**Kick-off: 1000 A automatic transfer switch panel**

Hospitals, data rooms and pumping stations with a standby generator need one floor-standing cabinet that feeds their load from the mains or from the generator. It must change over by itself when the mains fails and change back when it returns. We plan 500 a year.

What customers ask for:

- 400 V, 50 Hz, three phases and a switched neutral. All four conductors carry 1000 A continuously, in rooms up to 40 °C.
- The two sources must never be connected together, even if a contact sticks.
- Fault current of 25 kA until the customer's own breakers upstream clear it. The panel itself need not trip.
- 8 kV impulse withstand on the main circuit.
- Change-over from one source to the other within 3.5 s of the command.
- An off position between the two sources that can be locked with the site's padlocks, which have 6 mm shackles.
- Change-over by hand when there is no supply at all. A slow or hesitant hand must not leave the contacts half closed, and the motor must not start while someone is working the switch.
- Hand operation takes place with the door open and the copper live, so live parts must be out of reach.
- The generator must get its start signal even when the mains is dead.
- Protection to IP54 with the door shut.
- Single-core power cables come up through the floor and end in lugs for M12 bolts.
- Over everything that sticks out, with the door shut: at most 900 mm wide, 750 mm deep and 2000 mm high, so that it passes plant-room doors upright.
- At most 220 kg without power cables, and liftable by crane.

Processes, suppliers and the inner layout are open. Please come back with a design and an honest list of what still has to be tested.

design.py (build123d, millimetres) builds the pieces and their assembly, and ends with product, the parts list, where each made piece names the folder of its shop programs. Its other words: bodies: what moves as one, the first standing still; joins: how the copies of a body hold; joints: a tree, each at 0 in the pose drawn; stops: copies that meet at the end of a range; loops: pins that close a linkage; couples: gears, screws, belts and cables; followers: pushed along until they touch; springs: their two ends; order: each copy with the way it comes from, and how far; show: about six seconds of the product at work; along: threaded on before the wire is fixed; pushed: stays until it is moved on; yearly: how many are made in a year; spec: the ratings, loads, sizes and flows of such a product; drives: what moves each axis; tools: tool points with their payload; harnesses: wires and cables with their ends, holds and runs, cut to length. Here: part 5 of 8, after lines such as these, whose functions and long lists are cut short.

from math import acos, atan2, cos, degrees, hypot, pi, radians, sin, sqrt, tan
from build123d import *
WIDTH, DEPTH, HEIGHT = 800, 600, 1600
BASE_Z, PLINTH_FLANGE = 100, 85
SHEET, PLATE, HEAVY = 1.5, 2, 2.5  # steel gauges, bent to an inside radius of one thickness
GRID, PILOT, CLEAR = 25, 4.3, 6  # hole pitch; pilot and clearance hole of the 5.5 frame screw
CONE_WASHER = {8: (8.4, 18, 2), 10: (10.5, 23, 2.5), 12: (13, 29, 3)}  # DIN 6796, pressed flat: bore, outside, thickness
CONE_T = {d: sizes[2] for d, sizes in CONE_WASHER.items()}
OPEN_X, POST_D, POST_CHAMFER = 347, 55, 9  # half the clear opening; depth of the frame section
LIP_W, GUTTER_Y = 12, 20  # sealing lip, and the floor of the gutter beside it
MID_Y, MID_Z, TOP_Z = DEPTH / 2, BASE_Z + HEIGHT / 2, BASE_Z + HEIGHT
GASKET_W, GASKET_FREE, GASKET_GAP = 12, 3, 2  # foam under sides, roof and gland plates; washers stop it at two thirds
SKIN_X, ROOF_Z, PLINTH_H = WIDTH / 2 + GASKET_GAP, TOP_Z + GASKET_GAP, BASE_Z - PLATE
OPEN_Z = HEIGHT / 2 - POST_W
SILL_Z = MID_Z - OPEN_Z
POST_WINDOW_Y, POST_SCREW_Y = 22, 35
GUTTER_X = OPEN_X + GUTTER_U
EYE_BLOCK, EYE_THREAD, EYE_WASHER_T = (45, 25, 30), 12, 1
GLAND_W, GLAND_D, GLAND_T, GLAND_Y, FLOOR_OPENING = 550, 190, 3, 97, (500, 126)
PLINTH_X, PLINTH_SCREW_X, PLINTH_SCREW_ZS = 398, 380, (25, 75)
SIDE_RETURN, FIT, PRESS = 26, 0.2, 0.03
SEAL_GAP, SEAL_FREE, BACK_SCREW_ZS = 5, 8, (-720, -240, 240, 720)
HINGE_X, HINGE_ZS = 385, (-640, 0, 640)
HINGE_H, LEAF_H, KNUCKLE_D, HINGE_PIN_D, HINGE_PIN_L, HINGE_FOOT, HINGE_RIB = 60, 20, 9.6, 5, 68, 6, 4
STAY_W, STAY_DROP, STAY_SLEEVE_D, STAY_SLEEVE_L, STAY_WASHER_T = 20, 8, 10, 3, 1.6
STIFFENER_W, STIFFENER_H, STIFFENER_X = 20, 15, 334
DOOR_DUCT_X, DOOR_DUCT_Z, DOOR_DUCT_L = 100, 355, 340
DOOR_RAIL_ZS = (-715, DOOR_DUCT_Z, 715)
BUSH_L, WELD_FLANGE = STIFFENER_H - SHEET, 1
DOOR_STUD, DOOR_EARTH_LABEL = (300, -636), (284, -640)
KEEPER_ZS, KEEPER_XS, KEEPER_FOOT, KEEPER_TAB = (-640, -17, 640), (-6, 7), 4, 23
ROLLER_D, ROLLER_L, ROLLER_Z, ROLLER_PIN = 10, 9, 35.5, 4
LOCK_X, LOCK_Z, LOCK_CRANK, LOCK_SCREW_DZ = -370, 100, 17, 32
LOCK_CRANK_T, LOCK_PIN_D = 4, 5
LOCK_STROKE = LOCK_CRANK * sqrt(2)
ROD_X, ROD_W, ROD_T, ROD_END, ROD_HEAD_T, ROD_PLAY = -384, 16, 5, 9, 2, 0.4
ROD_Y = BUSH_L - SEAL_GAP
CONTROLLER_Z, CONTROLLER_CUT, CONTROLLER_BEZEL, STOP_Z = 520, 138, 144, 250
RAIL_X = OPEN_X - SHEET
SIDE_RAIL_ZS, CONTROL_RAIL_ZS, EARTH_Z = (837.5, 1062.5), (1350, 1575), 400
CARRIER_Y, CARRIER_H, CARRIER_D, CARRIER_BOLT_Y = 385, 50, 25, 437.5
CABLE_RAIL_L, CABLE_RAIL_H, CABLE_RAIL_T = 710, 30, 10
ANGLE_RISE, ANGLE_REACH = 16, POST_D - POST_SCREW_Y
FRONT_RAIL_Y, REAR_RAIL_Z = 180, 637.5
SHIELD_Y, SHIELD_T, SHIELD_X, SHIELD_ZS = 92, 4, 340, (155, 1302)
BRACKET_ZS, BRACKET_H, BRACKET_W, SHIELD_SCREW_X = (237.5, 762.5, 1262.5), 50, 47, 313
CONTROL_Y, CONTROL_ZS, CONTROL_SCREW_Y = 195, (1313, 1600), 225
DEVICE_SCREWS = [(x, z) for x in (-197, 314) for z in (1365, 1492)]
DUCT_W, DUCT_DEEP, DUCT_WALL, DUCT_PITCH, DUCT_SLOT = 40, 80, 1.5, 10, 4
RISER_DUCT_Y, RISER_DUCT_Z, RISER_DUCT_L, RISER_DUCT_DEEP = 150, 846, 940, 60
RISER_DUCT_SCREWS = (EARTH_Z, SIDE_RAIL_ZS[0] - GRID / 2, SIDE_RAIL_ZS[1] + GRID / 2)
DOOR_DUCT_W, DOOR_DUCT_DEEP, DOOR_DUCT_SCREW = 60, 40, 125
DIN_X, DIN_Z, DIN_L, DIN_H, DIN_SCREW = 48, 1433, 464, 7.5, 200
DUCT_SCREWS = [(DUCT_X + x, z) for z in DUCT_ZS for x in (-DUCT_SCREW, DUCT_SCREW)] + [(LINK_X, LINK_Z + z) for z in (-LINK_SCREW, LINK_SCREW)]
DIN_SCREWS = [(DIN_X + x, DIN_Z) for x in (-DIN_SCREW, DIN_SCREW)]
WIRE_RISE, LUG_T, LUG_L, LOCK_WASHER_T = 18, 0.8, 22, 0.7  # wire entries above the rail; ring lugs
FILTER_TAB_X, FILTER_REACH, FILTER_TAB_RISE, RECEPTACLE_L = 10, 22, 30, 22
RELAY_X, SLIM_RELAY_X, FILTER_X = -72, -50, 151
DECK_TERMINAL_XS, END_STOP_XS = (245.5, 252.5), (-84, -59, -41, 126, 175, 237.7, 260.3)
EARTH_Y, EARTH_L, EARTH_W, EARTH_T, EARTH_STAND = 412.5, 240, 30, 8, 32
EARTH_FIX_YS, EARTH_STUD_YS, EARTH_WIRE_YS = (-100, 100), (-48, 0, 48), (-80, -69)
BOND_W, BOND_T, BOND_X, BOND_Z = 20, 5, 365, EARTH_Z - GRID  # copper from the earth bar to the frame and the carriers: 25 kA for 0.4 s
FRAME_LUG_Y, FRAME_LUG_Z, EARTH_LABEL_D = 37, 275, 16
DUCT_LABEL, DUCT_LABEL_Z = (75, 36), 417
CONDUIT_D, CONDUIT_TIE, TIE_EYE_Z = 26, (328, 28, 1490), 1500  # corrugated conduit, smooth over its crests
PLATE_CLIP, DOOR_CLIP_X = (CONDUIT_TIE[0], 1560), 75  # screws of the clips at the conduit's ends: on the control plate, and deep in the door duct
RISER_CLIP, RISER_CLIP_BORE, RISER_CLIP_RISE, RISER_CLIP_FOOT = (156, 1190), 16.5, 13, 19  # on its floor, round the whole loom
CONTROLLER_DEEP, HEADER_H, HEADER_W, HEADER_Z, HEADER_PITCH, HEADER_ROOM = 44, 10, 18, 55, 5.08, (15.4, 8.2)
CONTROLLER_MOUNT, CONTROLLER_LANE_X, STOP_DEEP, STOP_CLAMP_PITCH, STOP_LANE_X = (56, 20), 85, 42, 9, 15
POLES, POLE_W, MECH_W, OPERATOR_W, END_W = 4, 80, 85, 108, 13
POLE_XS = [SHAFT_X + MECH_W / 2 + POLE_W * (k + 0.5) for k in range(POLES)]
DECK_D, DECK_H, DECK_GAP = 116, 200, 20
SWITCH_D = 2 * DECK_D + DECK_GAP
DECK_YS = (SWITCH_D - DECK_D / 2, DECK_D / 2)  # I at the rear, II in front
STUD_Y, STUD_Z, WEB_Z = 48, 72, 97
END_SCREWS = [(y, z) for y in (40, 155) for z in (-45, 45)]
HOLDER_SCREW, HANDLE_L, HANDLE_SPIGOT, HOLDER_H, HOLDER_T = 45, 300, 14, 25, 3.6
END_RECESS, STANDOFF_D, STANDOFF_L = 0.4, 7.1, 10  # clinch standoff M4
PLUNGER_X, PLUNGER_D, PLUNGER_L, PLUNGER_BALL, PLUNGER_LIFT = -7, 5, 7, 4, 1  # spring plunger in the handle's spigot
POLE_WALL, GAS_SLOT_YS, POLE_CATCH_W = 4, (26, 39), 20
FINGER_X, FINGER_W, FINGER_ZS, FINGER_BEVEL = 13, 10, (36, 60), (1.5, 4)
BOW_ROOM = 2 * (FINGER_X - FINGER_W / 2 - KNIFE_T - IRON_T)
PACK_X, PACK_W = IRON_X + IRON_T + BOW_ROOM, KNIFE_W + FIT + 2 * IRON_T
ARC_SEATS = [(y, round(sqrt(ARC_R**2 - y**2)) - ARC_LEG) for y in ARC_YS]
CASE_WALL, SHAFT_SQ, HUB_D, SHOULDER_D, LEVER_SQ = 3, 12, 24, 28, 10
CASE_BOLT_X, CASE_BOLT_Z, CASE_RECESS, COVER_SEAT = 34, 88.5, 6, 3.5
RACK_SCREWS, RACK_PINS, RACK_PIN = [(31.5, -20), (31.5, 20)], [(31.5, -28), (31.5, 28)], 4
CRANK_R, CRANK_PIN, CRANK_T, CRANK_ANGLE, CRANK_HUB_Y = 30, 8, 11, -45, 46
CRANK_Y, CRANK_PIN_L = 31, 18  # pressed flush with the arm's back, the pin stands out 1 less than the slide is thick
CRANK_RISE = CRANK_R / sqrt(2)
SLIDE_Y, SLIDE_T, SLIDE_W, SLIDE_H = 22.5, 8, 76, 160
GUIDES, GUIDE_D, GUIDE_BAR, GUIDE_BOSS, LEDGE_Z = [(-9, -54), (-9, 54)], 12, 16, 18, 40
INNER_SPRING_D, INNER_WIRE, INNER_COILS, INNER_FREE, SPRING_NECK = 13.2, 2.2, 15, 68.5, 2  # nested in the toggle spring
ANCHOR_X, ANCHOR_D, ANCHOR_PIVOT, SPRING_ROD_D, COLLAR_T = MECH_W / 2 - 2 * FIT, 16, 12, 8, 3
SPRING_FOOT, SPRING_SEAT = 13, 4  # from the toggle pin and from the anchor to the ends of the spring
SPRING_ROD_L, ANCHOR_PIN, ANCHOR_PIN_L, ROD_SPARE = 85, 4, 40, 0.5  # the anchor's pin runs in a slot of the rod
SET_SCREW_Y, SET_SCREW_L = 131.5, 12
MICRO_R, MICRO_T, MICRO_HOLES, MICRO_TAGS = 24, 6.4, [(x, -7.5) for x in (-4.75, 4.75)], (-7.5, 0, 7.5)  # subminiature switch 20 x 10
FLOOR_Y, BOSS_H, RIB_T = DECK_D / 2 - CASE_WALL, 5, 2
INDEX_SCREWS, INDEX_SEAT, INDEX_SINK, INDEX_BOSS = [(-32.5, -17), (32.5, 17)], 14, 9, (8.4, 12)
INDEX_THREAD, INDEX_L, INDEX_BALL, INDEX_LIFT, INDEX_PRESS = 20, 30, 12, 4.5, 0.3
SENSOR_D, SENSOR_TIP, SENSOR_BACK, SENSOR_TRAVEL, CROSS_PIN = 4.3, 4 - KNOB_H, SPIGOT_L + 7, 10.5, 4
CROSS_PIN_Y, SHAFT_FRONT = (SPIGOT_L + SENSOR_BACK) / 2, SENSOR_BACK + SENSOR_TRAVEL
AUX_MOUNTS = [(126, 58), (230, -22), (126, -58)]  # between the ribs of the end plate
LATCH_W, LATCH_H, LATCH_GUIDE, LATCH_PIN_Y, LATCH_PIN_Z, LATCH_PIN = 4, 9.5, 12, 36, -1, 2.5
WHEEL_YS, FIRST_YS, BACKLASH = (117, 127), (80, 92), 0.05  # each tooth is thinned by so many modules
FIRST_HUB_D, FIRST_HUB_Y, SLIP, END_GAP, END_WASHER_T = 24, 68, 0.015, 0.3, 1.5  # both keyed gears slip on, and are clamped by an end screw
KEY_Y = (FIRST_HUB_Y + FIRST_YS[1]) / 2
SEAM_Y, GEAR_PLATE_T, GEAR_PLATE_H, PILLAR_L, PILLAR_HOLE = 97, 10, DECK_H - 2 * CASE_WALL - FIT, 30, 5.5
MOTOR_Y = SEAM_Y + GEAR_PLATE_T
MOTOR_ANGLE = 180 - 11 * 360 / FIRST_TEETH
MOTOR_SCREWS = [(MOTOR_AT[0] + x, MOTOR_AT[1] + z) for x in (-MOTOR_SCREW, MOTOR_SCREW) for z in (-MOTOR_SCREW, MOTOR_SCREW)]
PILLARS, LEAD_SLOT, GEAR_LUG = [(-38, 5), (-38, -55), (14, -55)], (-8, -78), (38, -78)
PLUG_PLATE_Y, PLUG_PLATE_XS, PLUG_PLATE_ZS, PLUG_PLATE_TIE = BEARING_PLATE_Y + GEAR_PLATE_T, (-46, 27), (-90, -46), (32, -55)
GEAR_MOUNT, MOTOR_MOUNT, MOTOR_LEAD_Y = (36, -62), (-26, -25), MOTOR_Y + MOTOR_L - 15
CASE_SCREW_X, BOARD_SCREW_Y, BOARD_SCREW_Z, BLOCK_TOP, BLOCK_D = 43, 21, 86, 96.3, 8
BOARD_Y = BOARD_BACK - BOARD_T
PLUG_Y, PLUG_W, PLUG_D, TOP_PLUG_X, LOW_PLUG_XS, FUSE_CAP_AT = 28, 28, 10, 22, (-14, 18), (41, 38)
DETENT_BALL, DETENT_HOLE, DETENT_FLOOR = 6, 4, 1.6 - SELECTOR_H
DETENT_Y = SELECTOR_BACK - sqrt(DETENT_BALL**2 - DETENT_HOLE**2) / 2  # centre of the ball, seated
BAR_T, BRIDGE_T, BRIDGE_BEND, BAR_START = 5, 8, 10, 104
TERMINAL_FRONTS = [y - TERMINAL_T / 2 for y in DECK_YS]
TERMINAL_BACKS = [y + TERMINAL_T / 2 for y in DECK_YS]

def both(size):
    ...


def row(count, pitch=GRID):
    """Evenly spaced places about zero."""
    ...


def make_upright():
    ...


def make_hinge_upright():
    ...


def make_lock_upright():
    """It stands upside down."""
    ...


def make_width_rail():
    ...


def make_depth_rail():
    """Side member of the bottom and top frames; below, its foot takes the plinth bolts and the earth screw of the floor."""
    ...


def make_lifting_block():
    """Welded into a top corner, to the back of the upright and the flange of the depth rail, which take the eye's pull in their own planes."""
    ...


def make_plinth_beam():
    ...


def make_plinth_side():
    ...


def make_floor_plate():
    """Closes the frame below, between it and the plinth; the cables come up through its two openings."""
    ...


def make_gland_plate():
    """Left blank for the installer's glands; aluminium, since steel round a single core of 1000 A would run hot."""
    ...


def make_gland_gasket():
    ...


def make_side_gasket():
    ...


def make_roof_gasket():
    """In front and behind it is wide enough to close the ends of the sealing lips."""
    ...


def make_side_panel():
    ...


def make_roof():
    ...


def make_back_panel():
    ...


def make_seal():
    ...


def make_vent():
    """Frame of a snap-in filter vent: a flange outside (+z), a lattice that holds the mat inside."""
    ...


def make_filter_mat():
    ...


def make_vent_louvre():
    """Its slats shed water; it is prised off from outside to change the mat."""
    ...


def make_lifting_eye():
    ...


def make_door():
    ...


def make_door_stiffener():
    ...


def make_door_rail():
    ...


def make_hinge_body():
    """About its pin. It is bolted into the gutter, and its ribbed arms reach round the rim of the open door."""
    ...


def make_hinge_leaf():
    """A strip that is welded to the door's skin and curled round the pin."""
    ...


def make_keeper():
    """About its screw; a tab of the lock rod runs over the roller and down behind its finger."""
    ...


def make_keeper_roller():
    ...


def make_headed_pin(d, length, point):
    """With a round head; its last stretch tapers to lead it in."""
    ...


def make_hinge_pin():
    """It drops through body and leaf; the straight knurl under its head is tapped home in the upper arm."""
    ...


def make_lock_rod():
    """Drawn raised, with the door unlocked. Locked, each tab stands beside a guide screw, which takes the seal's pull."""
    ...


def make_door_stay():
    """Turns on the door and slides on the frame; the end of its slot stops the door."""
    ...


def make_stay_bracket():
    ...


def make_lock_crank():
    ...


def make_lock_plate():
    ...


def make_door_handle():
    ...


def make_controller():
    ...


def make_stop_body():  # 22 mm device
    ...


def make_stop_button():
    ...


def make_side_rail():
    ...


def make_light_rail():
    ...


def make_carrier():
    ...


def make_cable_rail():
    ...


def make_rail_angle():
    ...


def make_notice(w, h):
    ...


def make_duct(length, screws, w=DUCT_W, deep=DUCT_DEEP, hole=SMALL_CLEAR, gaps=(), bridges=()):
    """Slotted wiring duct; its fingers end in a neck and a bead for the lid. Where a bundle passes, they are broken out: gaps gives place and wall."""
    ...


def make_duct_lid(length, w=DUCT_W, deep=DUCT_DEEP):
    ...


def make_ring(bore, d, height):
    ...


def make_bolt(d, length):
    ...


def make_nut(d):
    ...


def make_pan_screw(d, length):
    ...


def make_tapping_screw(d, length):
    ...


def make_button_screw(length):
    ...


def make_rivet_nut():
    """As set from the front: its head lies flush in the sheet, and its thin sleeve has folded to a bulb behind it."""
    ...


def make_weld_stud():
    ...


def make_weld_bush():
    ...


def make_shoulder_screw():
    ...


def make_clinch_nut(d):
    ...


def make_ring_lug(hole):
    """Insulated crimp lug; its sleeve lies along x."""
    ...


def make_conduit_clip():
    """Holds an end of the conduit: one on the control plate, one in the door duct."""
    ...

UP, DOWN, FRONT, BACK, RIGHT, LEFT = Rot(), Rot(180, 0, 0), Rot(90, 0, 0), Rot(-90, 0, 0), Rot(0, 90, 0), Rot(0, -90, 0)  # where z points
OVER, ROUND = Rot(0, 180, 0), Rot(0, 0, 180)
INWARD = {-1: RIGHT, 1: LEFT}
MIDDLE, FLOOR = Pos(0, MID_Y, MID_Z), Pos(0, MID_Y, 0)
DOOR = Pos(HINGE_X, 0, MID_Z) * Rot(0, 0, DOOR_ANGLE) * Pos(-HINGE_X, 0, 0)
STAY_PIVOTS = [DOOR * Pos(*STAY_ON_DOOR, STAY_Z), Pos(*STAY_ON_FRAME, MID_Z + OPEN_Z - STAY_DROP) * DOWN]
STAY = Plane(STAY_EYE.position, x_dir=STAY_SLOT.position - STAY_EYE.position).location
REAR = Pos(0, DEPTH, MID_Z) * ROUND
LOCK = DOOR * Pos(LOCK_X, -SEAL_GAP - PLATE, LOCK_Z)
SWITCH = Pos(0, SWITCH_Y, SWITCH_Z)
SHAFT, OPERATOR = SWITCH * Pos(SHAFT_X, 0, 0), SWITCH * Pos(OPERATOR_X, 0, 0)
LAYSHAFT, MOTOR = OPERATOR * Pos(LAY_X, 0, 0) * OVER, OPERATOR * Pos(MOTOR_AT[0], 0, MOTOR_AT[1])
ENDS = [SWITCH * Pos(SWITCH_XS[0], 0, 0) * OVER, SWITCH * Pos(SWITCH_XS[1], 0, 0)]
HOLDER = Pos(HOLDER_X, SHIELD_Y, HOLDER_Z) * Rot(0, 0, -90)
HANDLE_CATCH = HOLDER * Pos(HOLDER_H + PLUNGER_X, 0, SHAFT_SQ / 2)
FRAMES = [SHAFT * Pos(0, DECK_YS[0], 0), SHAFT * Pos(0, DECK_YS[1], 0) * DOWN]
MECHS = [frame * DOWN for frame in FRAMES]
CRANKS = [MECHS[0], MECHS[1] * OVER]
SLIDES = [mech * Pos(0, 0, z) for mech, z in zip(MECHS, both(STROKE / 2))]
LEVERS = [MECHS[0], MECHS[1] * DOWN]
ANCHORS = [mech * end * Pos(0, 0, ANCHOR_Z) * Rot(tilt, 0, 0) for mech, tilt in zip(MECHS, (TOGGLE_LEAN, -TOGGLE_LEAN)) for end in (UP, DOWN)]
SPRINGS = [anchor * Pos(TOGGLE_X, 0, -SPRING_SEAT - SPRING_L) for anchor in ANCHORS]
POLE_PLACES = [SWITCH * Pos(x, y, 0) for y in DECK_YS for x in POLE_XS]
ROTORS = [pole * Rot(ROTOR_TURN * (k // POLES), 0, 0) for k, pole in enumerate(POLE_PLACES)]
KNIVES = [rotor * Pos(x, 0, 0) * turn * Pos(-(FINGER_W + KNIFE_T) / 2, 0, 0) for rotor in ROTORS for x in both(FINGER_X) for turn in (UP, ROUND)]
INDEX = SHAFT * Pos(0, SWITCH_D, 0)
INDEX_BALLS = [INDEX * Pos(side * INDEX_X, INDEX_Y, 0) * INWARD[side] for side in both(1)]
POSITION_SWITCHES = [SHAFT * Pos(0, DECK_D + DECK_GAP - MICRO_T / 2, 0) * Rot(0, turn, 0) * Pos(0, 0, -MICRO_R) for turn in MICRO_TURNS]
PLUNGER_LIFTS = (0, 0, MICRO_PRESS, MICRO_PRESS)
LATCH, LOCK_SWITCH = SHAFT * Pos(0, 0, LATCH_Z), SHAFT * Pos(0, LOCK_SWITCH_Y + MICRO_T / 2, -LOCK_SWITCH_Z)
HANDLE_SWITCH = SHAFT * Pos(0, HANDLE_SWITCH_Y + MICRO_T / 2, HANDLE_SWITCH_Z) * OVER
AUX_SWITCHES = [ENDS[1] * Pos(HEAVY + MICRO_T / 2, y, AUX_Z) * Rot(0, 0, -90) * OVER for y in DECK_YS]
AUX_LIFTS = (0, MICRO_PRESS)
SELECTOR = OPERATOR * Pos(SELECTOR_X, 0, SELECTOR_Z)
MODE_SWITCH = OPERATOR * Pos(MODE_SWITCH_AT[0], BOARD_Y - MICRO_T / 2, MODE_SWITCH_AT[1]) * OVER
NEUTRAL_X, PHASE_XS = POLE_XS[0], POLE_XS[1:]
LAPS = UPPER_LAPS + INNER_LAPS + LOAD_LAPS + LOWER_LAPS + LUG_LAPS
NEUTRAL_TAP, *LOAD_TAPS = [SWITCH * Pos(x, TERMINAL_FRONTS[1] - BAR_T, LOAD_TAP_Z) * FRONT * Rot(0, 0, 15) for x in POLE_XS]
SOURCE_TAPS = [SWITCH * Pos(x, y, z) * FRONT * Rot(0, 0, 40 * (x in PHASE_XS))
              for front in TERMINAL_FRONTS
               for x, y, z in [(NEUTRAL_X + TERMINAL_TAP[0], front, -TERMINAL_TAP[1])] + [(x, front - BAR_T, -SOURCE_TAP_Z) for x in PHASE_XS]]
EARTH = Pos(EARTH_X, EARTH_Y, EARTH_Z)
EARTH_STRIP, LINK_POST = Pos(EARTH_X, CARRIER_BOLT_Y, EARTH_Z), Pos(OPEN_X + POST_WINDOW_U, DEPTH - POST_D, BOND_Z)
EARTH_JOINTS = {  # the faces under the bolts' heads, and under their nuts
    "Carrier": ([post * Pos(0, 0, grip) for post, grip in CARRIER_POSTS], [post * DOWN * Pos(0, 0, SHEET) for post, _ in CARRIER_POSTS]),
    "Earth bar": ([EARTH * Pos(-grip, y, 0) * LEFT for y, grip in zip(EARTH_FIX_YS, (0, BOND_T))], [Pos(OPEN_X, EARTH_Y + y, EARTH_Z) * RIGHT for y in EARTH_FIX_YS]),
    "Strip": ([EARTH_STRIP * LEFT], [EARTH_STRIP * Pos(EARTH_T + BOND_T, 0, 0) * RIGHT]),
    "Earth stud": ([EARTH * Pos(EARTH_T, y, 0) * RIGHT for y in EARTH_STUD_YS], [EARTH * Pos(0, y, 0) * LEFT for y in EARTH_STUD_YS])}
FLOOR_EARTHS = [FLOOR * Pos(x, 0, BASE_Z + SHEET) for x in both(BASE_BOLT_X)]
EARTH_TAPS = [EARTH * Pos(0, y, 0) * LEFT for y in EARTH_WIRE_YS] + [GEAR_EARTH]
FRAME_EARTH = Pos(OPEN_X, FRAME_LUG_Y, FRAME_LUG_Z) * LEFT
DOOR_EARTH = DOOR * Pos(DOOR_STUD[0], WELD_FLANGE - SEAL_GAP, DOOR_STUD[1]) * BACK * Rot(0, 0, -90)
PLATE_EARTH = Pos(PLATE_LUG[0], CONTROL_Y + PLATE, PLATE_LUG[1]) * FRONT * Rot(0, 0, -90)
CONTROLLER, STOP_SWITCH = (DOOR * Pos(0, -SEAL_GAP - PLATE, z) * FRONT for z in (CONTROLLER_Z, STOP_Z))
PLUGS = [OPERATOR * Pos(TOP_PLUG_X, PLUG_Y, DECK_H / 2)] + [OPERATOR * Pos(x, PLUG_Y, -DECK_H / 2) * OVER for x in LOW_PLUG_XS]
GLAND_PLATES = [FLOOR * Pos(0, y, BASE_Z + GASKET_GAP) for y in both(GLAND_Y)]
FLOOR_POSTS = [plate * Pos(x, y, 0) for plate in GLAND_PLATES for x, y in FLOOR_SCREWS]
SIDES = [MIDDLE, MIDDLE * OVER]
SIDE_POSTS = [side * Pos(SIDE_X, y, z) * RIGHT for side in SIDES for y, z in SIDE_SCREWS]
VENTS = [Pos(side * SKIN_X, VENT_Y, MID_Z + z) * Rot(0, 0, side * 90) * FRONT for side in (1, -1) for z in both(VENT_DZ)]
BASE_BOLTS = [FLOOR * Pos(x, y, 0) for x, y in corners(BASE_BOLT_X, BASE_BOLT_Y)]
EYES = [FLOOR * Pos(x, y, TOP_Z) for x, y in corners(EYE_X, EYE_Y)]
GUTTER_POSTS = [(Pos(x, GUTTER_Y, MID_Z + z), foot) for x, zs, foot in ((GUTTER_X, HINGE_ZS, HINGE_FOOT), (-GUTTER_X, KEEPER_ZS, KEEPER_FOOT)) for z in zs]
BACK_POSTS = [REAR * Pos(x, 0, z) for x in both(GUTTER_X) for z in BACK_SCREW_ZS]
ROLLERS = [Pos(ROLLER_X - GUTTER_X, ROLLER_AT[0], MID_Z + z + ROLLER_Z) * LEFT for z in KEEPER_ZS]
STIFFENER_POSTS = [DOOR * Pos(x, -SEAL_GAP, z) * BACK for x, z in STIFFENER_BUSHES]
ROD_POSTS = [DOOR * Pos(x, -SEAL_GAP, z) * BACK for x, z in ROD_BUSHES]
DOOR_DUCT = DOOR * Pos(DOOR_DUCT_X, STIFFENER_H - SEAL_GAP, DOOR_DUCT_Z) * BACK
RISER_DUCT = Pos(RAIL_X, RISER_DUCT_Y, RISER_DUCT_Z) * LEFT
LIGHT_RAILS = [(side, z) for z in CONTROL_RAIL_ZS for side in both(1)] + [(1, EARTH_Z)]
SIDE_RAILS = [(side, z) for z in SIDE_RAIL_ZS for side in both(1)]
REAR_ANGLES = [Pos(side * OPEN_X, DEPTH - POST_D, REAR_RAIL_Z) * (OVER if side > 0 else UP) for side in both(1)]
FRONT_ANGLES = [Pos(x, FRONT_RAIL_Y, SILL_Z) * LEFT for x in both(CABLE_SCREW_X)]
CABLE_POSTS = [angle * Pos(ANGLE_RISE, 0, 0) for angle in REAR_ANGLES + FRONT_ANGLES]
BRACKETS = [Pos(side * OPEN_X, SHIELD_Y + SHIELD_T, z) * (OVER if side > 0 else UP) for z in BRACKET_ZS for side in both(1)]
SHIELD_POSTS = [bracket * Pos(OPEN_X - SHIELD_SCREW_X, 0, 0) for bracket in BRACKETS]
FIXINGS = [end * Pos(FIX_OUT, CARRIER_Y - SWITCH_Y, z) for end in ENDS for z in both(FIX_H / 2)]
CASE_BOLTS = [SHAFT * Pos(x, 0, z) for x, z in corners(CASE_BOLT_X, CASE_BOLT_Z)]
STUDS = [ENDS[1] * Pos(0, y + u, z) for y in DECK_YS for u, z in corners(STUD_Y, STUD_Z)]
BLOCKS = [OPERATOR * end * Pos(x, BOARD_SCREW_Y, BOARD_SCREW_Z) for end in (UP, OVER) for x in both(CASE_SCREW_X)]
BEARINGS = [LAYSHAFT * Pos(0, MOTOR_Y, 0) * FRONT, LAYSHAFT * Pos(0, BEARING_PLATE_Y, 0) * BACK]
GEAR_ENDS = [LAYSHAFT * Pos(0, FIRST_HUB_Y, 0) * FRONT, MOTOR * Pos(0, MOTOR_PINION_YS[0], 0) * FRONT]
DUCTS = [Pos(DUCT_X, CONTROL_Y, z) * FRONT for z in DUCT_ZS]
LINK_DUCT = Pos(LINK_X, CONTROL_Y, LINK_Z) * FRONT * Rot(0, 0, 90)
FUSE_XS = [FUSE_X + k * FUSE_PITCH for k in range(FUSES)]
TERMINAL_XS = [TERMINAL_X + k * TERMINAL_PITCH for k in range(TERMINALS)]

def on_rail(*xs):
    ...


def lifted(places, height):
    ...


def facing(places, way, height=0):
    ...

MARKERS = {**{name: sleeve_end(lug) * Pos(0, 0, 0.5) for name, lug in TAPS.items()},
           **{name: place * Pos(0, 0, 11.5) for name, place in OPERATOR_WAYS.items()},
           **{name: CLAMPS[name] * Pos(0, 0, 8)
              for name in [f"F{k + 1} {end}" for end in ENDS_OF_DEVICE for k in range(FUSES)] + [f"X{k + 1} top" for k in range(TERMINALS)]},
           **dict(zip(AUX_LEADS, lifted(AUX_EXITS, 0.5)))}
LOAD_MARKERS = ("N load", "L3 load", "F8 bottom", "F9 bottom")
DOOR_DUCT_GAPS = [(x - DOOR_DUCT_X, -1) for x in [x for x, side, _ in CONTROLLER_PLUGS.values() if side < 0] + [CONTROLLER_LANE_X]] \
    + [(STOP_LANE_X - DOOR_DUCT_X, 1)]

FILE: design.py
CONDUIT_CLIPS = [DOOR_DUCT * Pos(DOOR_CLIP_X, 0, DUCT_WALL) * ROUND, Pos(PLATE_CLIP[0], CONTROL_Y + PLATE, PLATE_CLIP[1]) * FRONT * Rot(0, 0, -90)]
TIE_MOUNTS = {  # each with the copy that it sticks to
    "controller": ("Controller-1", CONTROLLER * Pos(*CONTROLLER_MOUNT, -CONTROLLER_DEEP) * DOWN),
    "lock lead": ("Gear plate-1", OPERATOR * Pos(GEAR_MOUNT[0], MOTOR_Y, GEAR_MOUNT[1]) * BACK),
    "motor leads": ("Bearing plate-1", OPERATOR * Pos(MOTOR_MOUNT[0], PLUG_PLATE_Y, MOTOR_MOUNT[1]) * BACK * Rot(0, 0, 90)),
    **{f"auxiliary {k + 1}": ("Mounting plate-2", ENDS[1] * Pos(HEAVY, *at) * RIGHT * Rot(0, 0, 90 * (k != 1))) for k, at in enumerate(AUX_MOUNTS)}}

AT = {
    # Cabinet
    "Plinth beam": [FLOOR * turn * Pos(0, -MID_Y, 0) for turn in (UP, ROUND)],
    "Plinth side": [FLOOR, FLOOR * ROUND],
    "Plinth screw": [FLOOR * turn * Pos(x, GUTTER_Y - MID_Y, z) * FRONT for turn in (UP, ROUND) for x in both(PLINTH_SCREW_X) for z in PLINTH_SCREW_ZS],
    "Hinge upright": [MIDDLE * Pos(OPEN_X, -MID_Y, 0)],
    "Lock upright": [MIDDLE * OVER * Pos(OPEN_X, -MID_Y, 0)],
    "Upright": [MIDDLE * turn * Pos(OPEN_X, -MID_Y, 0) for turn in (DOWN, ROUND)],
    "Width rail": [MIDDLE * turn * Pos(0, -MID_Y, -OPEN_Z) * RIGHT for turn in (UP, ROUND, OVER, DOWN)],
    "Depth rail": [MIDDLE * turn * Pos(0, 0, -HEIGHT / 2) for turn in (UP, ROUND, DOWN, OVER)],
    "Lifting block": EYES,
    "Floor plate": lifted([FLOOR], BASE_Z),
    "Base washer": lifted(BASE_BOLTS, BASE_Z + SHEET),
    "Base bolt": lifted(BASE_BOLTS, BASE_Z + SHEET + 2.5),
    "Base nut": facing(lifted(BASE_BOLTS, PLINTH_H), DOWN, PLATE),
    "Floor lock washer": FLOOR_EARTHS,
    "Floor earth screw": lifted(FLOOR_EARTHS, LOCK_WASHER_T),
    "Gland plate": GLAND_PLATES,
    "Gland gasket": facing(GLAND_PLATES, DOWN),
    "Floor washer": lifted(FLOOR_POSTS, -GASKET_GAP),
    "Floor screw": lifted(FLOOR_POSTS, GLAND_T),
    "Side panel": SIDES,
    "Side gasket": facing(SIDES, LEFT, SHEET - SKIN_X),
    "Side washer": SIDE_POSTS,
    "Side lock washer": lifted(SIDE_POSTS, GASKET_GAP + SHEET),
    "Side screw": lifted(SIDE_POSTS, GASKET_GAP + SHEET + LOCK_WASHER_T),
    "Vent": VENTS,
    "Filter mat": VENTS,
    "Vent louvre": VENTS,
    "Back panel": [REAR],
    "Back spacer": facing(BACK_POSTS, FRONT, -GUTTER_Y),
    "Back lock washer": facing(BACK_POSTS, FRONT, SEAL_GAP + SHEET),
    "Back screw": facing(BACK_POSTS, FRONT, SEAL_GAP + SHEET + LOCK_WASHER_T),
    "Seal": [DOOR, REAR],
    "Roof": lifted([FLOOR], ROOF_Z),
    "Roof gasket": facing([FLOOR], DOWN, -ROOF_Z),
    "Roof washer": EYES,
    "Eye washer": lifted(EYES, GASKET_GAP + SHEET),
    "Lifting eye": lifted(EYES, GASKET_GAP + SHEET + EYE_WASHER_T),
    # Door
    "Hinge body": [Pos(HINGE_X, 0, MID_Z + z) for z in HINGE_ZS],
    "Hinge pin": [Pos(HINGE_X, 0, MID_Z + z + HINGE_H / 2) for z in HINGE_ZS],
    "Keeper": [Pos(-GUTTER_X, 0, MID_Z + z) for z in KEEPER_ZS],
    "Keeper roller": lifted(ROLLERS, FIT),
    "Roller pin": lifted(ROLLERS, ROLLER_L + 2 * FIT),
    "Gutter screw": [post * Pos(0, -foot, 0) * FRONT for post, foot in GUTTER_POSTS],  # a plain button head
    "Gutter nut": [post * FRONT for post, _ in GUTTER_POSTS],
    "Door": [DOOR],
    "Hinge leaf": [DOOR * Pos(HINGE_X, 0, z) for z in HINGE_ZS],
    "Stay bracket": STAY_PIVOTS[:1],
    "Door stay": [STAY],
    "Stay spacer": lifted(STAY_PIVOTS[1:], -STAY_DROP),
    "Stay sleeve": STAY_PIVOTS,
    "Stay washer": lifted(STAY_PIVOTS, STAY_SLEEVE_L),
    "Stay eye screw": lifted(STAY_PIVOTS[:1], STAY_SLEEVE_L + STAY_WASHER_T),
    "Stay screw": lifted(STAY_PIVOTS[1:], STAY_SLEEVE_L + STAY_WASHER_T),
    "Weld bush": STIFFENER_POSTS + ROD_POSTS,
    "Door stiffener": [DOOR * Pos(x, STIFFENER_H - SEAL_GAP, 0) * ROUND for x in both(STIFFENER_X)],
    "Door rail": [DOOR * Pos(0, STIFFENER_H - SEAL_GAP, z) * RIGHT * ROUND for z in DOOR_RAIL_ZS],
    "Stiffener screw": lifted(STIFFENER_POSTS, STIFFENER_H),
    "Lock plate": [LOCK],
    "Door handle": [LOCK],
    "Lock screw": [LOCK * Pos(0, PLATE, z) * BACK for z in both(LOCK_SCREW_DZ)],
    "Lock crank": [LOCK * Pos(0, 10, 0)],
    "Lock pin": [LOCK * Pos(-LOCK_STROKE / 2, 9, LOCK_STROKE / 2) * BACK],
    "Lock crank screw": [LOCK * Pos(0, 14, 0) * BACK],
    "Lock rod": [DOOR * Pos(ROD_X, ROD_Y, 0)],
    "Rod screw": lifted(ROD_POSTS, BUSH_L),
    "Controller": [CONTROLLER],
    "Stop switch": [STOP_SWITCH],
    "Stop button": [STOP_SWITCH],
    "Stop nut": [DOOR * Pos(0, -SEAL_GAP, STOP_Z) * BACK],
    "Door duct": [DOOR_DUCT],
    "Door duct lid": [DOOR_DUCT],
    "Conduit clip": CONDUIT_CLIPS,
    "Door duct screw": [DOOR_DUCT * Pos(x, 0, DUCT_WALL) for x in both(DOOR_DUCT_SCREW)],
    "Door notice": [DOOR * Pos(210, -SEAL_GAP, 215) * BACK],
    "Rating plate": [DOOR * Pos(210, -SEAL_GAP, 115) * BACK],
    "Door earth stud": [DOOR_EARTH],
    "Frame earth nut": [FRAME_EARTH],
    "Plate earth nut": facing([PLATE_EARTH], DOWN, PLATE),
    "Earth label": [FRAME_EARTH * Pos(32, 0, 0), DOOR * Pos(DOOR_EARTH_LABEL[0], -SEAL_GAP, DOOR_EARTH_LABEL[1]) * BACK],
    "Earth lug": [FRAME_EARTH, DOOR_EARTH],
    "Plate earth lug": [PLATE_EARTH],
    "Earth lock washer": lifted([FRAME_EARTH, DOOR_EARTH, PLATE_EARTH], LUG_T),
    "Frame earth screw": lifted([FRAME_EARTH, PLATE_EARTH], LUG_T + LOCK_WASHER_T),
    "Door earth nut": lifted([DOOR_EARTH], LUG_T + LOCK_WASHER_T),
    # Rails, earth bar, shield
    "Side rail": [Pos(side * RAIL_X, MID_Y, z) * (UP if side > 0 else ROUND) for side, z in SIDE_RAILS],
    "Light rail": [Pos(side * RAIL_X, MID_Y, z) * (UP if side > 0 else ROUND) for side, z in LIGHT_RAILS],
    "Rail screw": [Pos(side * RAIL_X, y, z) * INWARD[side] for side, z in [(s, z + GRID / 2) for s, z in SIDE_RAILS] + LIGHT_RAILS
                   for y in (POST_SCREW_Y, DEPTH - POST_SCREW_Y)],
    "Carrier": [Pos(0, CARRIER_Y, z) for z in SIDE_RAIL_ZS],
    **{f"{name} washer": heads + nuts for name, (heads, nuts) in EARTH_JOINTS.items()},
    **{f"{name} {piece}": lifted(faces, CONE_T[8]) for name in ("Carrier", "Earth bar", "Strip") for piece, faces in zip(("bolt", "nut"), EARTH_JOINTS[name])},
    **{piece: lifted(faces, CONE_T[10]) for piece, faces in zip(("Earth stud", "Earth stud nut"), EARTH_JOINTS["Earth stud"])},
    "Rail angle": REAR_ANGLES + FRONT_ANGLES,
    "Angle nut": facing(CABLE_POSTS, BACK, PLATE),
    "Angle screw": [angle * Pos(PLATE, ANGLE_REACH, z) * RIGHT
                    for angle, zs in zip(REAR_ANGLES + FRONT_ANGLES, (row(2), row(2), [GRID / 2], [-GRID / 2])) for z in zs],
    "Cable rail": [Pos(0, DEPTH - POST_D, REAR_RAIL_Z), Pos(0, FRONT_RAIL_Y, SILL_Z + ANGLE_RISE)],
    "Cable rail washer": facing(CABLE_POSTS, FRONT, CABLE_RAIL_T),
    "Cable rail screw": facing(CABLE_POSTS, FRONT, CABLE_RAIL_T + 1.6),
    "Earth bar": [EARTH],
    "Earth spacer": [EARTH * Pos(EARTH_T, y, 0) * RIGHT for y in EARTH_FIX_YS],
    "Earth link": [EARTH],
    "Link bolt washer": facing([LINK_POST], FRONT, BOND_T),
    "Link bolt": facing([LINK_POST], FRONT, BOND_T + CONE_T[10]),
    "Link washer": facing([LINK_POST], BACK, SHEET),
    "Link nut": facing([LINK_POST], BACK, SHEET + 1.6),
    "Earth strip": [EARTH_STRIP],
    "Earth wire lug": EARTH_TAPS,
    "Earth wire lock washer": lifted(EARTH_TAPS, LUG_T),
    "Earth wire screw": lifted(EARTH_TAPS, LUG_T + LOCK_WASHER_T),
    "Shield bracket": BRACKETS,
    "Bracket nut": facing(SHIELD_POSTS, BACK, PLATE),
    "Bracket screw": [Pos(side * (OPEN_X - PLATE), POST_SCREW_Y, z + v) * INWARD[side] for z in BRACKET_ZS for side in both(1) for v in row(2)],
    "Shield": [Pos(0, SHIELD_Y, 0)],
    "Shield washer": facing(SHIELD_POSTS, FRONT, SHIELD_T),
    "Shield screw": facing(SHIELD_POSTS, FRONT, SHIELD_T + 1.6),
    "Warning sign": [Pos(-1, SHIELD_Y, 1068) * FRONT],
    # Control gear
    "Control plate": [Pos(0, CONTROL_Y + PLATE, 0)],
    "Control plate screw": [Pos(side * (RAIL_X - PLATE), CONTROL_SCREW_Y, z) * INWARD[side] for side, z in LIGHT_RAILS[:4]],
    "Plate notice": [Pos(-277, CONTROL_Y + PLATE, 1348) * FRONT],
    "Device plate": [Pos(0, CONTROL_Y, 0)],

    "Device nut": [Pos(x, CONTROL_Y + PLATE, z) * BACK for x, z in DUCT_SCREWS + DIN_SCREWS],
    "Device plate screw": [Pos(x, CONTROL_Y, z) * FRONT for x, z in DEVICE_SCREWS],
    "DIN rail": [Pos(DIN_X, CONTROL_Y, DIN_Z) * FRONT],
    "DIN rail screw": [Pos(x, CONTROL_Y - 1, z) * FRONT for x, z in DIN_SCREWS],
    "Duct": DUCTS,
    "Duct lid": DUCTS,
    "Link duct": [LINK_DUCT],
    "Link duct lid": [LINK_DUCT],
    "Duct screw": [Pos(x, CONTROL_Y - DUCT_WALL, z) * FRONT for x, z in DUCT_SCREWS],
    "Riser duct": [RISER_DUCT],
    "Riser duct lid": [RISER_DUCT],
    "Duct label": [RISER_DUCT * Pos(DUCT_LABEL_Z - RISER_DUCT_Z, 0, RISER_DUCT_DEEP)],
    "Riser duct screw": [Pos(RAIL_X - DUCT_WALL, RISER_DUCT_Y, z) * LEFT for z in RISER_DUCT_SCREWS],
    "Fuse holder": on_rail(*FUSE_XS),
    "Relay socket": on_rail(RELAY_X),
    "Supply relay": on_rail(RELAY_X),
    "Start relay": on_rail(SLIM_RELAY_X),
    "Supply filter": on_rail(FILTER_X),
    "Yellow receptacle": [on_rail(FILTER_X - FILTER_TAB_X)[0] * Pos(0, -FILTER_REACH, FILTER_TAB_RISE)],
    "Red receptacle": [on_rail(FILTER_X + FILTER_TAB_X)[0] * Pos(0, -FILTER_REACH, FILTER_TAB_RISE)],
    "Terminal": on_rail(*TERMINAL_XS),
    "Deck terminal": on_rail(*DECK_TERMINAL_XS),
    "End stop": on_rail(*END_STOP_XS),
    # Poles
    "Pole half": [pole * turn for pole in POLE_PLACES for turn in (UP, OVER)],
    "Rotor buffer": [pole * half * turn for pole in POLE_PLACES for half in (UP, OVER) for turn in (UP, DOWN)],
    "Window": [pole * Pos(0, (POLE_WALL - DECK_D) / 2, 0) for pole in POLE_PLACES],
    "Fixed contact": [pole * turn for pole in POLE_PLACES for turn in (UP, DOWN)],
    "Arc plate": [pole * turn * Pos(0, -y, z) for pole in POLE_PLACES for turn in (UP, DOWN) for y, z in ARC_SEATS],
    "Rotor": ROTORS,
    "Spring guide": ROTORS,
    "Knife": KNIVES,
    "Knife spacer": [rotor * Pos(x, 0, 0) for rotor in ROTORS for x in both(FINGER_X)],
    "Contact iron": KNIVES,
    "Contact spring": [rotor * turn * Pos(x, 0, 0) for rotor in ROTORS for turn, x in ((UP, 0), (UP, PACK_X - BOW_ROOM / 2), (OVER, PACK_X - BOW_ROOM / 2))],
    "Locking pin": facing(ROTORS, OVER),
    "Pole cover": [SWITCH * Pos(x, 0, 0) for x in POLE_XS],
    "Intermediate cover": [SWITCH * Pos(x, SWITCH_D / 2, 0) * turn for x in POLE_XS for turn in (UP, DOWN)],
    "Pole stud": facing(STUDS, RIGHT, 10),
    "Stud nut": facing(STUDS, RIGHT, HEAVY),
    # Mechanisms
    "Mechanism frame": FRAMES,
    "Mechanism lid": MECHS,
    "Wheel cover": [SHAFT * Pos(0, SWITCH_D / 2, 0) * turn for turn in (UP, DOWN)],
    "Index cam": [INDEX],
    "Index housing": [INDEX],
    "Index screw": [INDEX * Pos(x, INDEX_SEAT, z) * BACK for x, z in INDEX_SCREWS],
    "Index plunger": lifted(INDEX_BALLS, INDEX_BALL / 2 - INDEX_LIFT + INDEX_PRESS),
    "Index ball": INDEX_BALLS,
    "Frame insert": [frame * turn * Pos(MECH_W / 2, STUD_Y, z) * RIGHT for frame in FRAMES for turn in (UP, DOWN) for z in both(STUD_Z)],
    "Operator insert": [frame * Pos(-MECH_W / 2, STUD_Y, z) * LEFT for frame in FRAMES for z in both(STUD_Z)],
    "Crank": CRANKS,
    "Crank pin": [crank * Pos(CRANK_RISE, CRANK_Y + CRANK_T - CRANK_PIN_L, -CRANK_RISE) * BACK for crank in CRANKS],
    "Cam slide": SLIDES,
    "Rack": SLIDES,
    "Rack screw": [slide * Pos(x, SLIDE_Y + SLIDE_T, z) * BACK for slide in SLIDES for x, z in RACK_SCREWS],
    "Rack pin": [slide * Pos(x, SLIDE_Y - 7, z) * BACK for slide in SLIDES for x, z in RACK_PINS],
    "Guide pillar": [mech * Pos(x, FLOOR_Y, z) * FRONT for mech in MECHS for x, z in GUIDES],
    "Spring lever": LEVERS,
    "Lever pinion": LEVERS,
    "Rotor driver": LEVERS,
    "Spring anchor": ANCHORS,
    "Anchor pin": facing(ANCHORS, RIGHT, ANCHOR_X - ANCHOR_PIN_L),
    "Toggle spring": SPRINGS,
    "Inner spring": lifted(SPRINGS, SPRING_NECK),
    "Spring rod": lifted(SPRINGS, -SPRING_FOOT),
    "Rear case screw": facing(CASE_BOLTS, FRONT, -DECK_D - DECK_GAP - CASE_RECESS),
    "Front case screw": facing(CASE_BOLTS, FRONT, -COVER_SEAT),
    "Case nut": facing(CASE_BOLTS, BACK, SWITCH_D - CASE_RECESS) + facing(CASE_BOLTS, BACK, DECK_D - CASE_RECESS),
    "Mechanism cover": [SHAFT],
    "Padlock latch": [LATCH],
    "Latch spring": [LATCH * Pos(0, LATCH_GUIDE, 0) * BACK],
    "Latch pin": [LATCH * Pos(-7, LATCH_PIN_Y, LATCH_PIN_Z) * RIGHT],
    "Locking bolt": [SHAFT],
    "Lock switch": [LOCK_SWITCH],
    "Lock plunger": [LOCK_SWITCH],
    "Lock switch screw": [LOCK_SWITCH * Pos(x, MICRO_T / 2, z) * BACK for x, z in MICRO_HOLES],
    "Handle socket": [SHAFT],
    "Socket knob": [SHAFT],
    "Socket hub": [SHAFT],
    "Sensing pin": [SHAFT],
    "Interlock collar": [SHAFT],
    "Cross pin": [SHAFT * Pos(0, CROSS_PIN_Y, -18)],
    "Sensing spring": [SHAFT * Pos(0, SENSOR_BACK, 0) * BACK],
    "Handle switch": [HANDLE_SWITCH],
    "Handle plunger": [HANDLE_SWITCH],
    "Handle switch screw": [HANDLE_SWITCH * Pos(x, MICRO_T / 2, z) * BACK for x, z in MICRO_HOLES],
    "Transfer shaft": [SHAFT],
    "Main wheel": [SHAFT],
    "Position cam": [SHAFT],
    "Wheel set screw": [SHAFT * Pos(0, SET_SCREW_Y, SHAFT_SQ / 2 + SET_SCREW_L)],
    "Position switch": POSITION_SWITCHES,
    "Switch plunger": [switch * Pos(0, 0, lift) for switch, lift in zip(POSITION_SWITCHES, PLUNGER_LIFTS)],
    "Position switch screw": [switch * Pos(x, -MICRO_T / 2, z) * FRONT for switch in POSITION_SWITCHES for x, z in MICRO_HOLES],
    # Ends
    "Mounting plate": ENDS,
    "Plate standoff": [end * Pos(0, y, z) * RIGHT for end in ENDS for y, z in END_SCREWS],
    "Auxiliary cam": [rotor * Pos(POLE_W / 2, 0, 0) for rotor in ROTORS[POLES - 1::POLES]],
    "Auxiliary switch": AUX_SWITCHES,
    "Auxiliary plunger": [switch * Pos(0, 0, lift) for switch, lift in zip(AUX_SWITCHES, AUX_LIFTS)],
    "Auxiliary switch screw": [switch * Pos(x, MICRO_T / 2, z) * BACK for switch in AUX_SWITCHES for x, z in MICRO_HOLES],
    "End plate": ENDS,
    "End plate screw": [end * Pos(END_W - END_RECESS, y, z) * RIGHT for end in ENDS for y, z in END_SCREWS],
    "Holder screw": [HOLDER * Pos(HOLDER_T, 0, z) * RIGHT for z in both(HOLDER_SCREW)],
    "Holder washer": [HOLDER * Pos(-SHIELD_T, 0, z) * LEFT for z in both(HOLDER_SCREW)],
    "Holder nut": [HOLDER * Pos(-SHIELD_T - 0.8, 0, z) * LEFT for z in both(HOLDER_SCREW)],
    "Handle holder": [HOLDER],
    "Switch handle": [HOLDER * Pos(HOLDER_H, 0, 0)],
    "Handle spigot": [HOLDER * Pos(HOLDER_H, 0, 0)],
    "Catch sleeve": [HANDLE_CATCH],
    "Catch ball": lifted([HANDLE_CATCH], PLUNGER_LIFT - PLUNGER_BALL / 2),
    "Switch washer": facing(FIXINGS, FRONT, HEAVY) + facing(FIXINGS, BACK, HEAVY),
    "Switch bolt": facing(FIXINGS, FRONT, HEAVY + 2),
    "Switch nut": facing(FIXINGS, BACK, HEAVY + 2),
    # Operator
    "Operator front case": [OPERATOR],
    "Operator rear case": [OPERATOR],
    "Operator cover": [OPERATOR],
    "Operator screw": [ENDS[0] * Pos(HEAVY, y, z) * RIGHT for y in (DECK_YS[0] + STUD_Y, DECK_YS[1] - STUD_Y) for z in both(STUD_Z)],
    "Front case sleeve": [OPERATOR * Pos(-OPERATOR_W / 2, DECK_YS[1] - STUD_Y, z) * RIGHT for z in both(STUD_Z)],
    "Rear case sleeve": [OPERATOR * Pos(-OPERATOR_W / 2, DECK_YS[0] + STUD_Y, z) * RIGHT for z in both(STUD_Z)],
    "Selector": [SELECTOR],
    "Detent spring": [SELECTOR * Pos(0, DETENT_FLOOR, 0) * BACK],
    "Detent ball": [SELECTOR * Pos(0, DETENT_Y, 0) * BACK],
    "Gear plate": [OPERATOR],
    "Gear plate screw": [OPERATOR * end * Pos(x, SEAM_Y + GEAR_PLATE_T / 2, DECK_H / 2) for end in (UP, OVER) for x in both(CASE_SCREW_X)],
    "Bearing plate": [OPERATOR],
    "Pillar": [OPERATOR * Pos(x, MOTOR_Y, z) * BACK for x, z in PILLARS],
    "Plug plate": [OPERATOR],
    "Pillar screw": [OPERATOR * Pos(x, PLUG_PLATE_Y + SHEET * (k > 0), z) * BACK for k, (x, z) in enumerate(PILLARS)],
    "Bearing outer ring": BEARINGS,
    "Bearing inner ring": BEARINGS,
    "Layshaft": [LAYSHAFT],
    "First wheel": [LAYSHAFT],
    "Wheel key": [LAYSHAFT * Pos(0, KEY_Y, 0)],
    "Wheel spacer": [LAYSHAFT * Pos(0, FIRST_YS[1], 0) * BACK],
    "End washer": GEAR_ENDS,
    "End screw": lifted(GEAR_ENDS, END_WASHER_T),
    "Motor case": [MOTOR * Pos(0, MOTOR_Y, 0)],
    "Motor shaft": [MOTOR * Pos(0, MOTOR_Y, 0) * Rot(0, -MOTOR_ANGLE, 0)],
    "Motor pinion": [MOTOR * Rot(0, -MOTOR_ANGLE, 0)],
    "Motor screw": [OPERATOR * Pos(x, SEAM_Y, z) * FRONT for x, z in MOTOR_SCREWS],
    "Operator board": [OPERATOR * Pos(0, BOARD_Y, 0) * BACK],
    "Mode switch": [MODE_SWITCH],
    "Mode plunger": [MODE_SWITCH],
    "Board block": BLOCKS,
    "Board screw": facing(BLOCKS, FRONT, BOARD_SCREW_Y - BOARD_Y),
    "Block screw": lifted(BLOCKS, DECK_H / 2 - BOARD_SCREW_Z),
    "Operator plug": PLUGS,
    "Operator fuse": [OPERATOR * Pos(*FUSE_CAP_AT, -DECK_H / 2) * DOWN],
    # Copper
    "Source bar": [SWITCH * Pos(x, y, 0) for front, back in zip(TERMINAL_FRONTS, TERMINAL_BACKS) for y in (front - BAR_T, back) for x in PHASE_XS],
    "Bridge": [SWITCH * Pos(x, 0, 0) for x in POLE_XS],
    "Load bar": [SWITCH * Pos(x, 0, 0) for x in POLE_XS],
    "Load riser": [SWITCH * Pos(x, 0, 0) for x in POLE_XS],
    "Bar washer": [SWITCH * Pos(x, y, z) * way for x, z, *faces in LAPS for y, way in zip(faces, (FRONT, BACK))],
    "Bar bolt": [SWITCH * Pos(x, front - CONE_T[12], z) * FRONT for x, z, front, _ in LAPS],
    "Bar nut": [SWITCH * Pos(x, back + CONE_T[12], z) * BACK for x, z, _, back in LAPS],
    "Load tap lug": [NEUTRAL_TAP, LOAD_TAPS[2]],
    "Source tap lug": SOURCE_TAPS,
    "Tap screw": lifted([NEUTRAL_TAP, LOAD_TAPS[2]] + SOURCE_TAPS, LUG_T) + LOAD_TAPS[:2],
    # On the leads
    "Wire marker": [place for name, place in MARKERS.items() if name not in LOAD_MARKERS],
    "Load marker": [MARKERS[name] for name in LOAD_MARKERS],
    "Tie mount": [place for _, place in TIE_MOUNTS.values()],
    "Riser clip": [Pos(RAIL_X - DUCT_WALL, *RISER_CLIP) * LEFT],
    "Conduit tie": [Pos(CONDUIT_TIE)],
    "Conduit screw": [Pos(OPEN_X - SHEET, POST_SCREW_Y, TIE_EYE_Z) * LEFT],
    "Clip screw": lifted(CONDUIT_CLIPS, SHEET),
}


def copies(name, piece):
    return [place * piece for place in AT[name]]


if __name__ == "__main__":
    frame_screw, small_screw, small_lug = make_tapping_screw(5.5, 13), make_tapping_screw(4.2, 9.5), make_ring_lug(4.3)
    lock_washer = make_ring(6.4, 11, LOCK_WASHER_T)
    assembly = Compound(children=[
        *copies("Plinth beam", make_plinth_beam()),  # Plinth beam
        *copies("Plinth side", make_plinth_side()),  # Plinth side
        *copies("Plinth screw", frame_screw),  # Plinth screw
        *copies("Hinge upright", make_hinge_upright()),  # Hinge upright
        *copies("Lock upright", make_lock_upright()),  # Lock upright
        *copies("Upright", make_upright()),  # Upright
        *copies("Width rail", make_width_rail()),  # Width rail
        *copies("Depth rail", make_depth_rail()),  # Depth rail
        *copies("Lifting block", make_lifting_block()),  # Lifting block
        *copies("Floor plate", make_floor_plate()),  # Floor plate
        *copies("Base washer", make_ring(13, 24, 2.5)),  # Base washer
        *copies("Base bolt", make_bolt(12, 25)),  # Base bolt
        *copies("Base nut", make_nut(12)),  # Base nut
        *copies("Floor lock washer", lock_washer),  # Floor lock washer
        *copies("Floor earth screw", frame_screw),  # Floor earth screw
        *copies("Gland plate", make_gland_plate()),  # Gland plate
        *copies("Gland gasket", make_gland_gasket()),  # Gland gasket
        *copies("Floor washer", make_ring(CLEAR, 12, GASKET_GAP)),  # Floor washer
        *copies("Floor screw", make_tapping_screw(5.5, 16)),  # Floor screw
        *copies("Side panel", make_side_panel()),  # Side panel
        *copies("Side gasket", make_side_gasket()),  # Side gasket
        *copies("Side washer", make_ring(CLEAR, 12, GASKET_GAP)),  # Side washer
        *copies("Side lock washer", lock_washer),  # Side lock washer
        *copies("Side screw", frame_screw),  # Side screw
        *copies("Vent", make_vent()),  # Vent
        *copies("Filter mat", make_filter_mat()),  # Filter mat
        *copies("Vent louvre", make_vent_louvre()),  # Vent louvre
        *copies("Back panel", make_back_panel()),  # Back panel
        *copies("Back spacer", make_ring(CLEAR, 12, GUTTER_Y + SEAL_GAP)),  # Back spacer
        *copies("Back lock washer", lock_washer),  # Back lock washer
        *copies("Back screw", make_tapping_screw(5.5, 38)),  # Back screw
        *copies("Seal", make_seal()),  # Seal
        *copies("Roof", make_roof()),  # Roof
        *copies("Roof gasket", make_roof_gasket()),  # Roof gasket
        *copies("Roof washer", make_ring(12.7, 24, GASKET_GAP)),  # Roof washer
        *copies("Lifting eye", make_lifting_eye()),  # Lifting eye
        *copies("Eye washer", make_ring(13, 20.5, EYE_WASHER_T)),  # Eye washer
        *copies("Hinge body", make_hinge_body()),  # Hinge body
        *copies("Hinge pin", make_hinge_pin()),  # Hinge pin
        *copies("Keeper", make_keeper()),  # Keeper
        *copies("Keeper roller", make_keeper_roller()),  # Keeper roller
        *copies("Roller pin", make_headed_pin(ROLLER_PIN, 14, 0.5)),  # Roller pin
        *copies("Gutter screw", make_button_screw(20)),  # Gutter screw
        *copies("Gutter nut", make_rivet_nut()),  # Gutter nut
        *copies("Door", make_door()),  # Door
        *copies("Hinge leaf", make_hinge_leaf()),  # Hinge leaf
        *copies("Stay bracket", make_stay_bracket()),  # Stay bracket
        *copies("Door stay", make_door_stay()),  # Door stay
        *copies("Stay spacer", make_ring(CLEAR, 18, STAY_DROP)),  # Stay spacer
        *copies("Stay sleeve", make_ring(CLEAR, STAY_SLEEVE_D, STAY_SLEEVE_L)),  # Stay sleeve
        *copies("Stay washer", make_ring(6.4, 18, STAY_WASHER_T)),  # Stay washer
        *copies("Stay eye screw", frame_screw),  # Stay eye screw
        *copies("Stay screw", make_tapping_screw(5.5, 22)),  # Stay screw
        *copies("Weld bush", make_weld_bush()),  # Weld bush
        *copies("Door stiffener", make_door_stiffener()),  # Door stiffener
        *copies("Door rail", make_door_rail()),  # Door rail
        *copies("Stiffener screw", make_pan_screw(5, 10)),  # Stiffener screw
        *copies("Lock plate", make_lock_plate()),  # Lock plate
        *copies("Door handle", make_door_handle()),  # Door handle
        *copies("Lock screw", small_screw),  # Lock screw
        *copies("Lock crank", make_lock_crank()),  # Lock crank
        *copies("Lock pin", make_ring(0, LOCK_PIN_D, 10)),  # Lock pin
        *copies("Lock crank screw", make_pan_screw(5, 10)),  # Lock crank screw
        *copies("Lock rod", make_lock_rod()),  # Lock rod
        *copies("Rod screw", make_shoulder_screw()),  # Rod screw
        *copies("Controller", make_controller()),  # Controller
        *copies("Stop switch", make_stop_body()),  # Stop switch
        *copies("Stop button", make_stop_button()),  # Stop button
        *copies("Stop nut", make_ring(22, 29, 6)),  # Stop nut
        *copies("Door duct", make_duct(DOOR_DUCT_L, (*both(DOOR_DUCT_SCREW), DOOR_CLIP_X), DOOR_DUCT_W, DOOR_DUCT_DEEP, gaps=DOOR_DUCT_GAPS)),  # Door duct
        *copies("Door duct lid", make_duct_lid(DOOR_DUCT_L, DOOR_DUCT_W, DOOR_DUCT_DEEP)),  # Door duct lid
        *copies("Conduit clip", make_conduit_clip()),  # Conduit clip
        *copies("Door duct screw", small_screw),  # Door duct screw
        *copies("Door notice", make_notice(105, 160)),  # Door notice
        *copies("Rating plate", make_notice(105, 38)),  # Rating plate
        *copies("Door earth stud", make_weld_stud()),  # Door earth stud
        *copies("Frame earth nut", make_rivet_nut()),  # Frame earth nut
        *copies("Plate earth nut", make_clinch_nut(6)),  # Plate earth nut
        *copies("Earth label", make_ring(0, EARTH_LABEL_D, 0.2)),  # Earth label
        *copies("Earth lug", make_ring_lug(6.4)),  # Earth lug
        *copies("Plate earth lug", make_ring_lug(6.4)),  # Plate earth lug
        *copies("Earth lock washer", lock_washer),  # Earth lock washer
        *copies("Frame earth screw", make_pan_screw(6, 16)),  # Frame earth screw
        *copies("Door earth nut", make_nut(6)),  # Door earth nut
        *copies("Side rail", make_side_rail()),  # Side rail
        *copies("Light rail", make_light_rail()),  # Light rail
        *copies("Rail screw", frame_screw),  # Rail screw
        *copies("Carrier", make_carrier()),  # Carrier
        *copies("Carrier washer", make_ring(*CONE_WASHER[8])),  # Carrier washer
        *copies("Carrier bolt", make_bolt(8, 25)),  # Carrier bolt
        *copies("Carrier nut", make_nut(8)),  # Carrier nut
        *copies("Rail angle", make_rail_angle()),  # Rail angle
        *copies("Angle nut", make_clinch_nut(6)),  # Angle nut
        *copies("Angle screw", frame_screw),  # Angle screw
        *copies("Cable rail", make_cable_rail()),  # Cable rail
